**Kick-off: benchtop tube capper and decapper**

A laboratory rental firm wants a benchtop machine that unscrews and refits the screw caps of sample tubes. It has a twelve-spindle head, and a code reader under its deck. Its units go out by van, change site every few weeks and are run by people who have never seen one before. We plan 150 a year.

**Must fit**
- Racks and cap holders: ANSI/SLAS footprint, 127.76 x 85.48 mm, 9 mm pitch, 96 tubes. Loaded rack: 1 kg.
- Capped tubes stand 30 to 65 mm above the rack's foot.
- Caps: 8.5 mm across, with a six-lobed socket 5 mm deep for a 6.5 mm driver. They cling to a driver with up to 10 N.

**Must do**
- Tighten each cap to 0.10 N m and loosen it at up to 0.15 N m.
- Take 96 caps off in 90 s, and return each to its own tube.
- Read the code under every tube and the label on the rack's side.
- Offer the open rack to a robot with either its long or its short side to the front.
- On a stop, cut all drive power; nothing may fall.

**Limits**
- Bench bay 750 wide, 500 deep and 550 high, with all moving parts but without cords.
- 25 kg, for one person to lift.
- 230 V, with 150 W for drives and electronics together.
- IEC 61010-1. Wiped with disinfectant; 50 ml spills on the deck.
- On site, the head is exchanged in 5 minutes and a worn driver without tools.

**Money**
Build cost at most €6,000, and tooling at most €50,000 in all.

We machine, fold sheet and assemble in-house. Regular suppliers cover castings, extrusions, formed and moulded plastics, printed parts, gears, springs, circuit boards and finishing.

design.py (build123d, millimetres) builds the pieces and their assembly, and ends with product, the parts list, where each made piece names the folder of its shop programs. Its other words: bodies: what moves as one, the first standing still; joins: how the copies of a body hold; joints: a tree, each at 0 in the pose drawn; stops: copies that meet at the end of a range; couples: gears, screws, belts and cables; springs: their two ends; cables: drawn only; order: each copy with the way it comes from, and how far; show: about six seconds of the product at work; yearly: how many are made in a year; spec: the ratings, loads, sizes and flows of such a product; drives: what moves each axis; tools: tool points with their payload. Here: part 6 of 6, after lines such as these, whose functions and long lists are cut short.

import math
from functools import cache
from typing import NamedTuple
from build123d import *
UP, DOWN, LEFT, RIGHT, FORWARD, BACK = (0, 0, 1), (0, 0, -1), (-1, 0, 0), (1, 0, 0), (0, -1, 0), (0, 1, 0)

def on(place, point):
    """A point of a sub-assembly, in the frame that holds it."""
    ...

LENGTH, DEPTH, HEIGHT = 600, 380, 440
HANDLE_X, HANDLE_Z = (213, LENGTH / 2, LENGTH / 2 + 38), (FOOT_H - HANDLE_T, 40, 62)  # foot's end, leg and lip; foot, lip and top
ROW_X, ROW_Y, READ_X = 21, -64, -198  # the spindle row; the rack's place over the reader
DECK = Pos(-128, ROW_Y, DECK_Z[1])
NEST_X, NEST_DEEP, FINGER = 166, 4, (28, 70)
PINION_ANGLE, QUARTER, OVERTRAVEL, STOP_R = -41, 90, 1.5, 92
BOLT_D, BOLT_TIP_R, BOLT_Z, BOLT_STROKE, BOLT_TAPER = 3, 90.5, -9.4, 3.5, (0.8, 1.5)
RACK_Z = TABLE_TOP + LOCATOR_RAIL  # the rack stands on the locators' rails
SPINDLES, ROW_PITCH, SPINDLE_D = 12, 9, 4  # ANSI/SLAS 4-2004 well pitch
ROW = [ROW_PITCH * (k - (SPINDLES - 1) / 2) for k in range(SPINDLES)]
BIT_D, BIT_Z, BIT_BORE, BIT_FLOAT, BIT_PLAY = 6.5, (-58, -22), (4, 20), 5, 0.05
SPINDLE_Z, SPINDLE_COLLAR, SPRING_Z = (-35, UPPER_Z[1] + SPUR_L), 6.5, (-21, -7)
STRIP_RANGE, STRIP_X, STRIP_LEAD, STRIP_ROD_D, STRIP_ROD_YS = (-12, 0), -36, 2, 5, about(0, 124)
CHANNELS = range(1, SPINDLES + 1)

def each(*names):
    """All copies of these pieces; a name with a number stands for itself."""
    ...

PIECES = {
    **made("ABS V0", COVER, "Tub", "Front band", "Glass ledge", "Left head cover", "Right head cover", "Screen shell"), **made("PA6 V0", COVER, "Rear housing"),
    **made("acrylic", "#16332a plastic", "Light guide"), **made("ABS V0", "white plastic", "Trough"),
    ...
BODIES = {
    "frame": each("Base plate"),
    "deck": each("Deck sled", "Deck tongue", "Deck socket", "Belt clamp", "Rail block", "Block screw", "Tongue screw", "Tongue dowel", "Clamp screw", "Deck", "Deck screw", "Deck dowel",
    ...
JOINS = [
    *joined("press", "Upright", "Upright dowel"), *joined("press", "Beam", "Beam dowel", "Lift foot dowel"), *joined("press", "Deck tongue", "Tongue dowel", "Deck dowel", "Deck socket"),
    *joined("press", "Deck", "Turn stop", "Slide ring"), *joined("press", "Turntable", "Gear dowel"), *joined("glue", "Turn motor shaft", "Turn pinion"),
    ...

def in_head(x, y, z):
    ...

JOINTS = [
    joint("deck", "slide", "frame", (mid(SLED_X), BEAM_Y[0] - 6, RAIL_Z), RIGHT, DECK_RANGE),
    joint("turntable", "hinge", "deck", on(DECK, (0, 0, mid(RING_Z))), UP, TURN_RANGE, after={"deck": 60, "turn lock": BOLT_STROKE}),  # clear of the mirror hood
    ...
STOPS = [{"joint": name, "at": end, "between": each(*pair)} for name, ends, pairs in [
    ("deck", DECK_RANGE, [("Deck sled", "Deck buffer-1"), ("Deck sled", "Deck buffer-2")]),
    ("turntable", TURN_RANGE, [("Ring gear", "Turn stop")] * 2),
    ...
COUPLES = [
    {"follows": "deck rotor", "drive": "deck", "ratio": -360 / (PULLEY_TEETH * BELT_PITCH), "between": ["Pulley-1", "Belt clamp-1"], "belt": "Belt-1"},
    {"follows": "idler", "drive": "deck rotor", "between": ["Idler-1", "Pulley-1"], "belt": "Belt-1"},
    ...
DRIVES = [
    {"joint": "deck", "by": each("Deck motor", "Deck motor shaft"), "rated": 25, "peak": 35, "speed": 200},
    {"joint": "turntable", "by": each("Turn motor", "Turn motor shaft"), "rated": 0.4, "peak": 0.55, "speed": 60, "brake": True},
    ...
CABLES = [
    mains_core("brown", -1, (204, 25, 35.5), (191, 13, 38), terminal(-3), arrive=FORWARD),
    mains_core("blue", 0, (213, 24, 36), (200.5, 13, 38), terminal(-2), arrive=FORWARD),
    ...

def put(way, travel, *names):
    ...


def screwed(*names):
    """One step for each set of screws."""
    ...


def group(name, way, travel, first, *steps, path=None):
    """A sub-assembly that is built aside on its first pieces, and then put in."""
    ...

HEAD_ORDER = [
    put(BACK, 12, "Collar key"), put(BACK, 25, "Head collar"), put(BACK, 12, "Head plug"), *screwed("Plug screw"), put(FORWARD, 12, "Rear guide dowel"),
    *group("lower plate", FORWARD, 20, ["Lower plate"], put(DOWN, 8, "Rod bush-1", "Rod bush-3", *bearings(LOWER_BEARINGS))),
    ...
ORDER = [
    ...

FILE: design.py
    *group("screen", UP, 20, ["Screen shell"], put(BACK, 10, "Shell insert"), put(FORWARD, 20, "Touch glass", "Display"), *screwed("Display screw"),
           put(BACK, 10, "Hinge base", "Hinge leaf", "Hinge pin"), *screwed("Shell screw")),
    *screwed("Hinge screw"), put(BACK, 10, "Screen plug"),
    *group("head", FORWARD, 220, ["Rear end plate"], *HEAD_ORDER),
    put(UP, 30, "Safety pin"), {"put": each("Pin ring"), "in_place": "threaded"},
]
OVER_RACK, OVER_HOLDER = (ROW_X - DECK.position.X - x for x in (0, NEST_X))
spun = lambda angle: {f"spindle {k}": angle for k in CHANNELS}

product = {
    "name": "Benchtop tube capper and decapper with code reader",
    "yearly": 150,
    "pieces": PIECES, "bodies": BODIES, "joins": JOINS, "joints": JOINTS, "stops": STOPS, "couples": COUPLES, "drives": DRIVES, "cables": CABLES, "order": ORDER,
    "springs": [{"copy": f"Bit spring-{k}", "from": [f"spindle {k}", list(in_head(0, y, SPRING_Z[1]))], "to": [f"sleeve {k}", list(in_head(0, y, SPRING_Z[0]))]} for k, y in zip(CHANNELS, ROW)],
    "tools": [{"on": "Stripper plate-1", "at": list(in_head(0, 0, BIT_Z[0])), "payload_kg": 0.05}, {"on": "Turntable-1", "at": list(on(DECK, (0, 0, RACK_Z))), "payload_kg": 1}],
    "show": [
        {"move": {"deck": READ_X - DECK.position.X}, "seconds": 0.4}, {"light": True, "seconds": 0.2}, {"move": {"deck": OVER_RACK + ROW_PITCH / 2, "lift": -55}, "seconds": 1.2},
        {"move": {"lift": -67}, "seconds": 0.3}, {"move": {"lift": -63, **spun(720)}, "seconds": 0.8, "steady": True}, {"move": {"lift": -48}, "seconds": 0.3},
        {"move": {"deck": OVER_HOLDER + ROW_PITCH / 2}, "seconds": 0.9}, {"move": {"lift": -83}, "seconds": 0.7}, {"move": {"stripper": STRIP_RANGE[0], "lift": -71}, "seconds": 0.5},
        {"move": {"lift": -46, "stripper": 0}, "seconds": 0.5}, {"move": {"deck": 80, "lift": -21, "turn lock": BOLT_STROKE}, "seconds": 0.5},
        {"move": {"turntable": QUARTER, "lift": 0}, "seconds": 1.5}, {"move": {"turn lock": 0}, "seconds": 0.1}],
    "spec": {"size": [2 * HANDLE_X[-1], DEPTH, None], "grams": 21000, "volts": 230, "watts": 150},
}
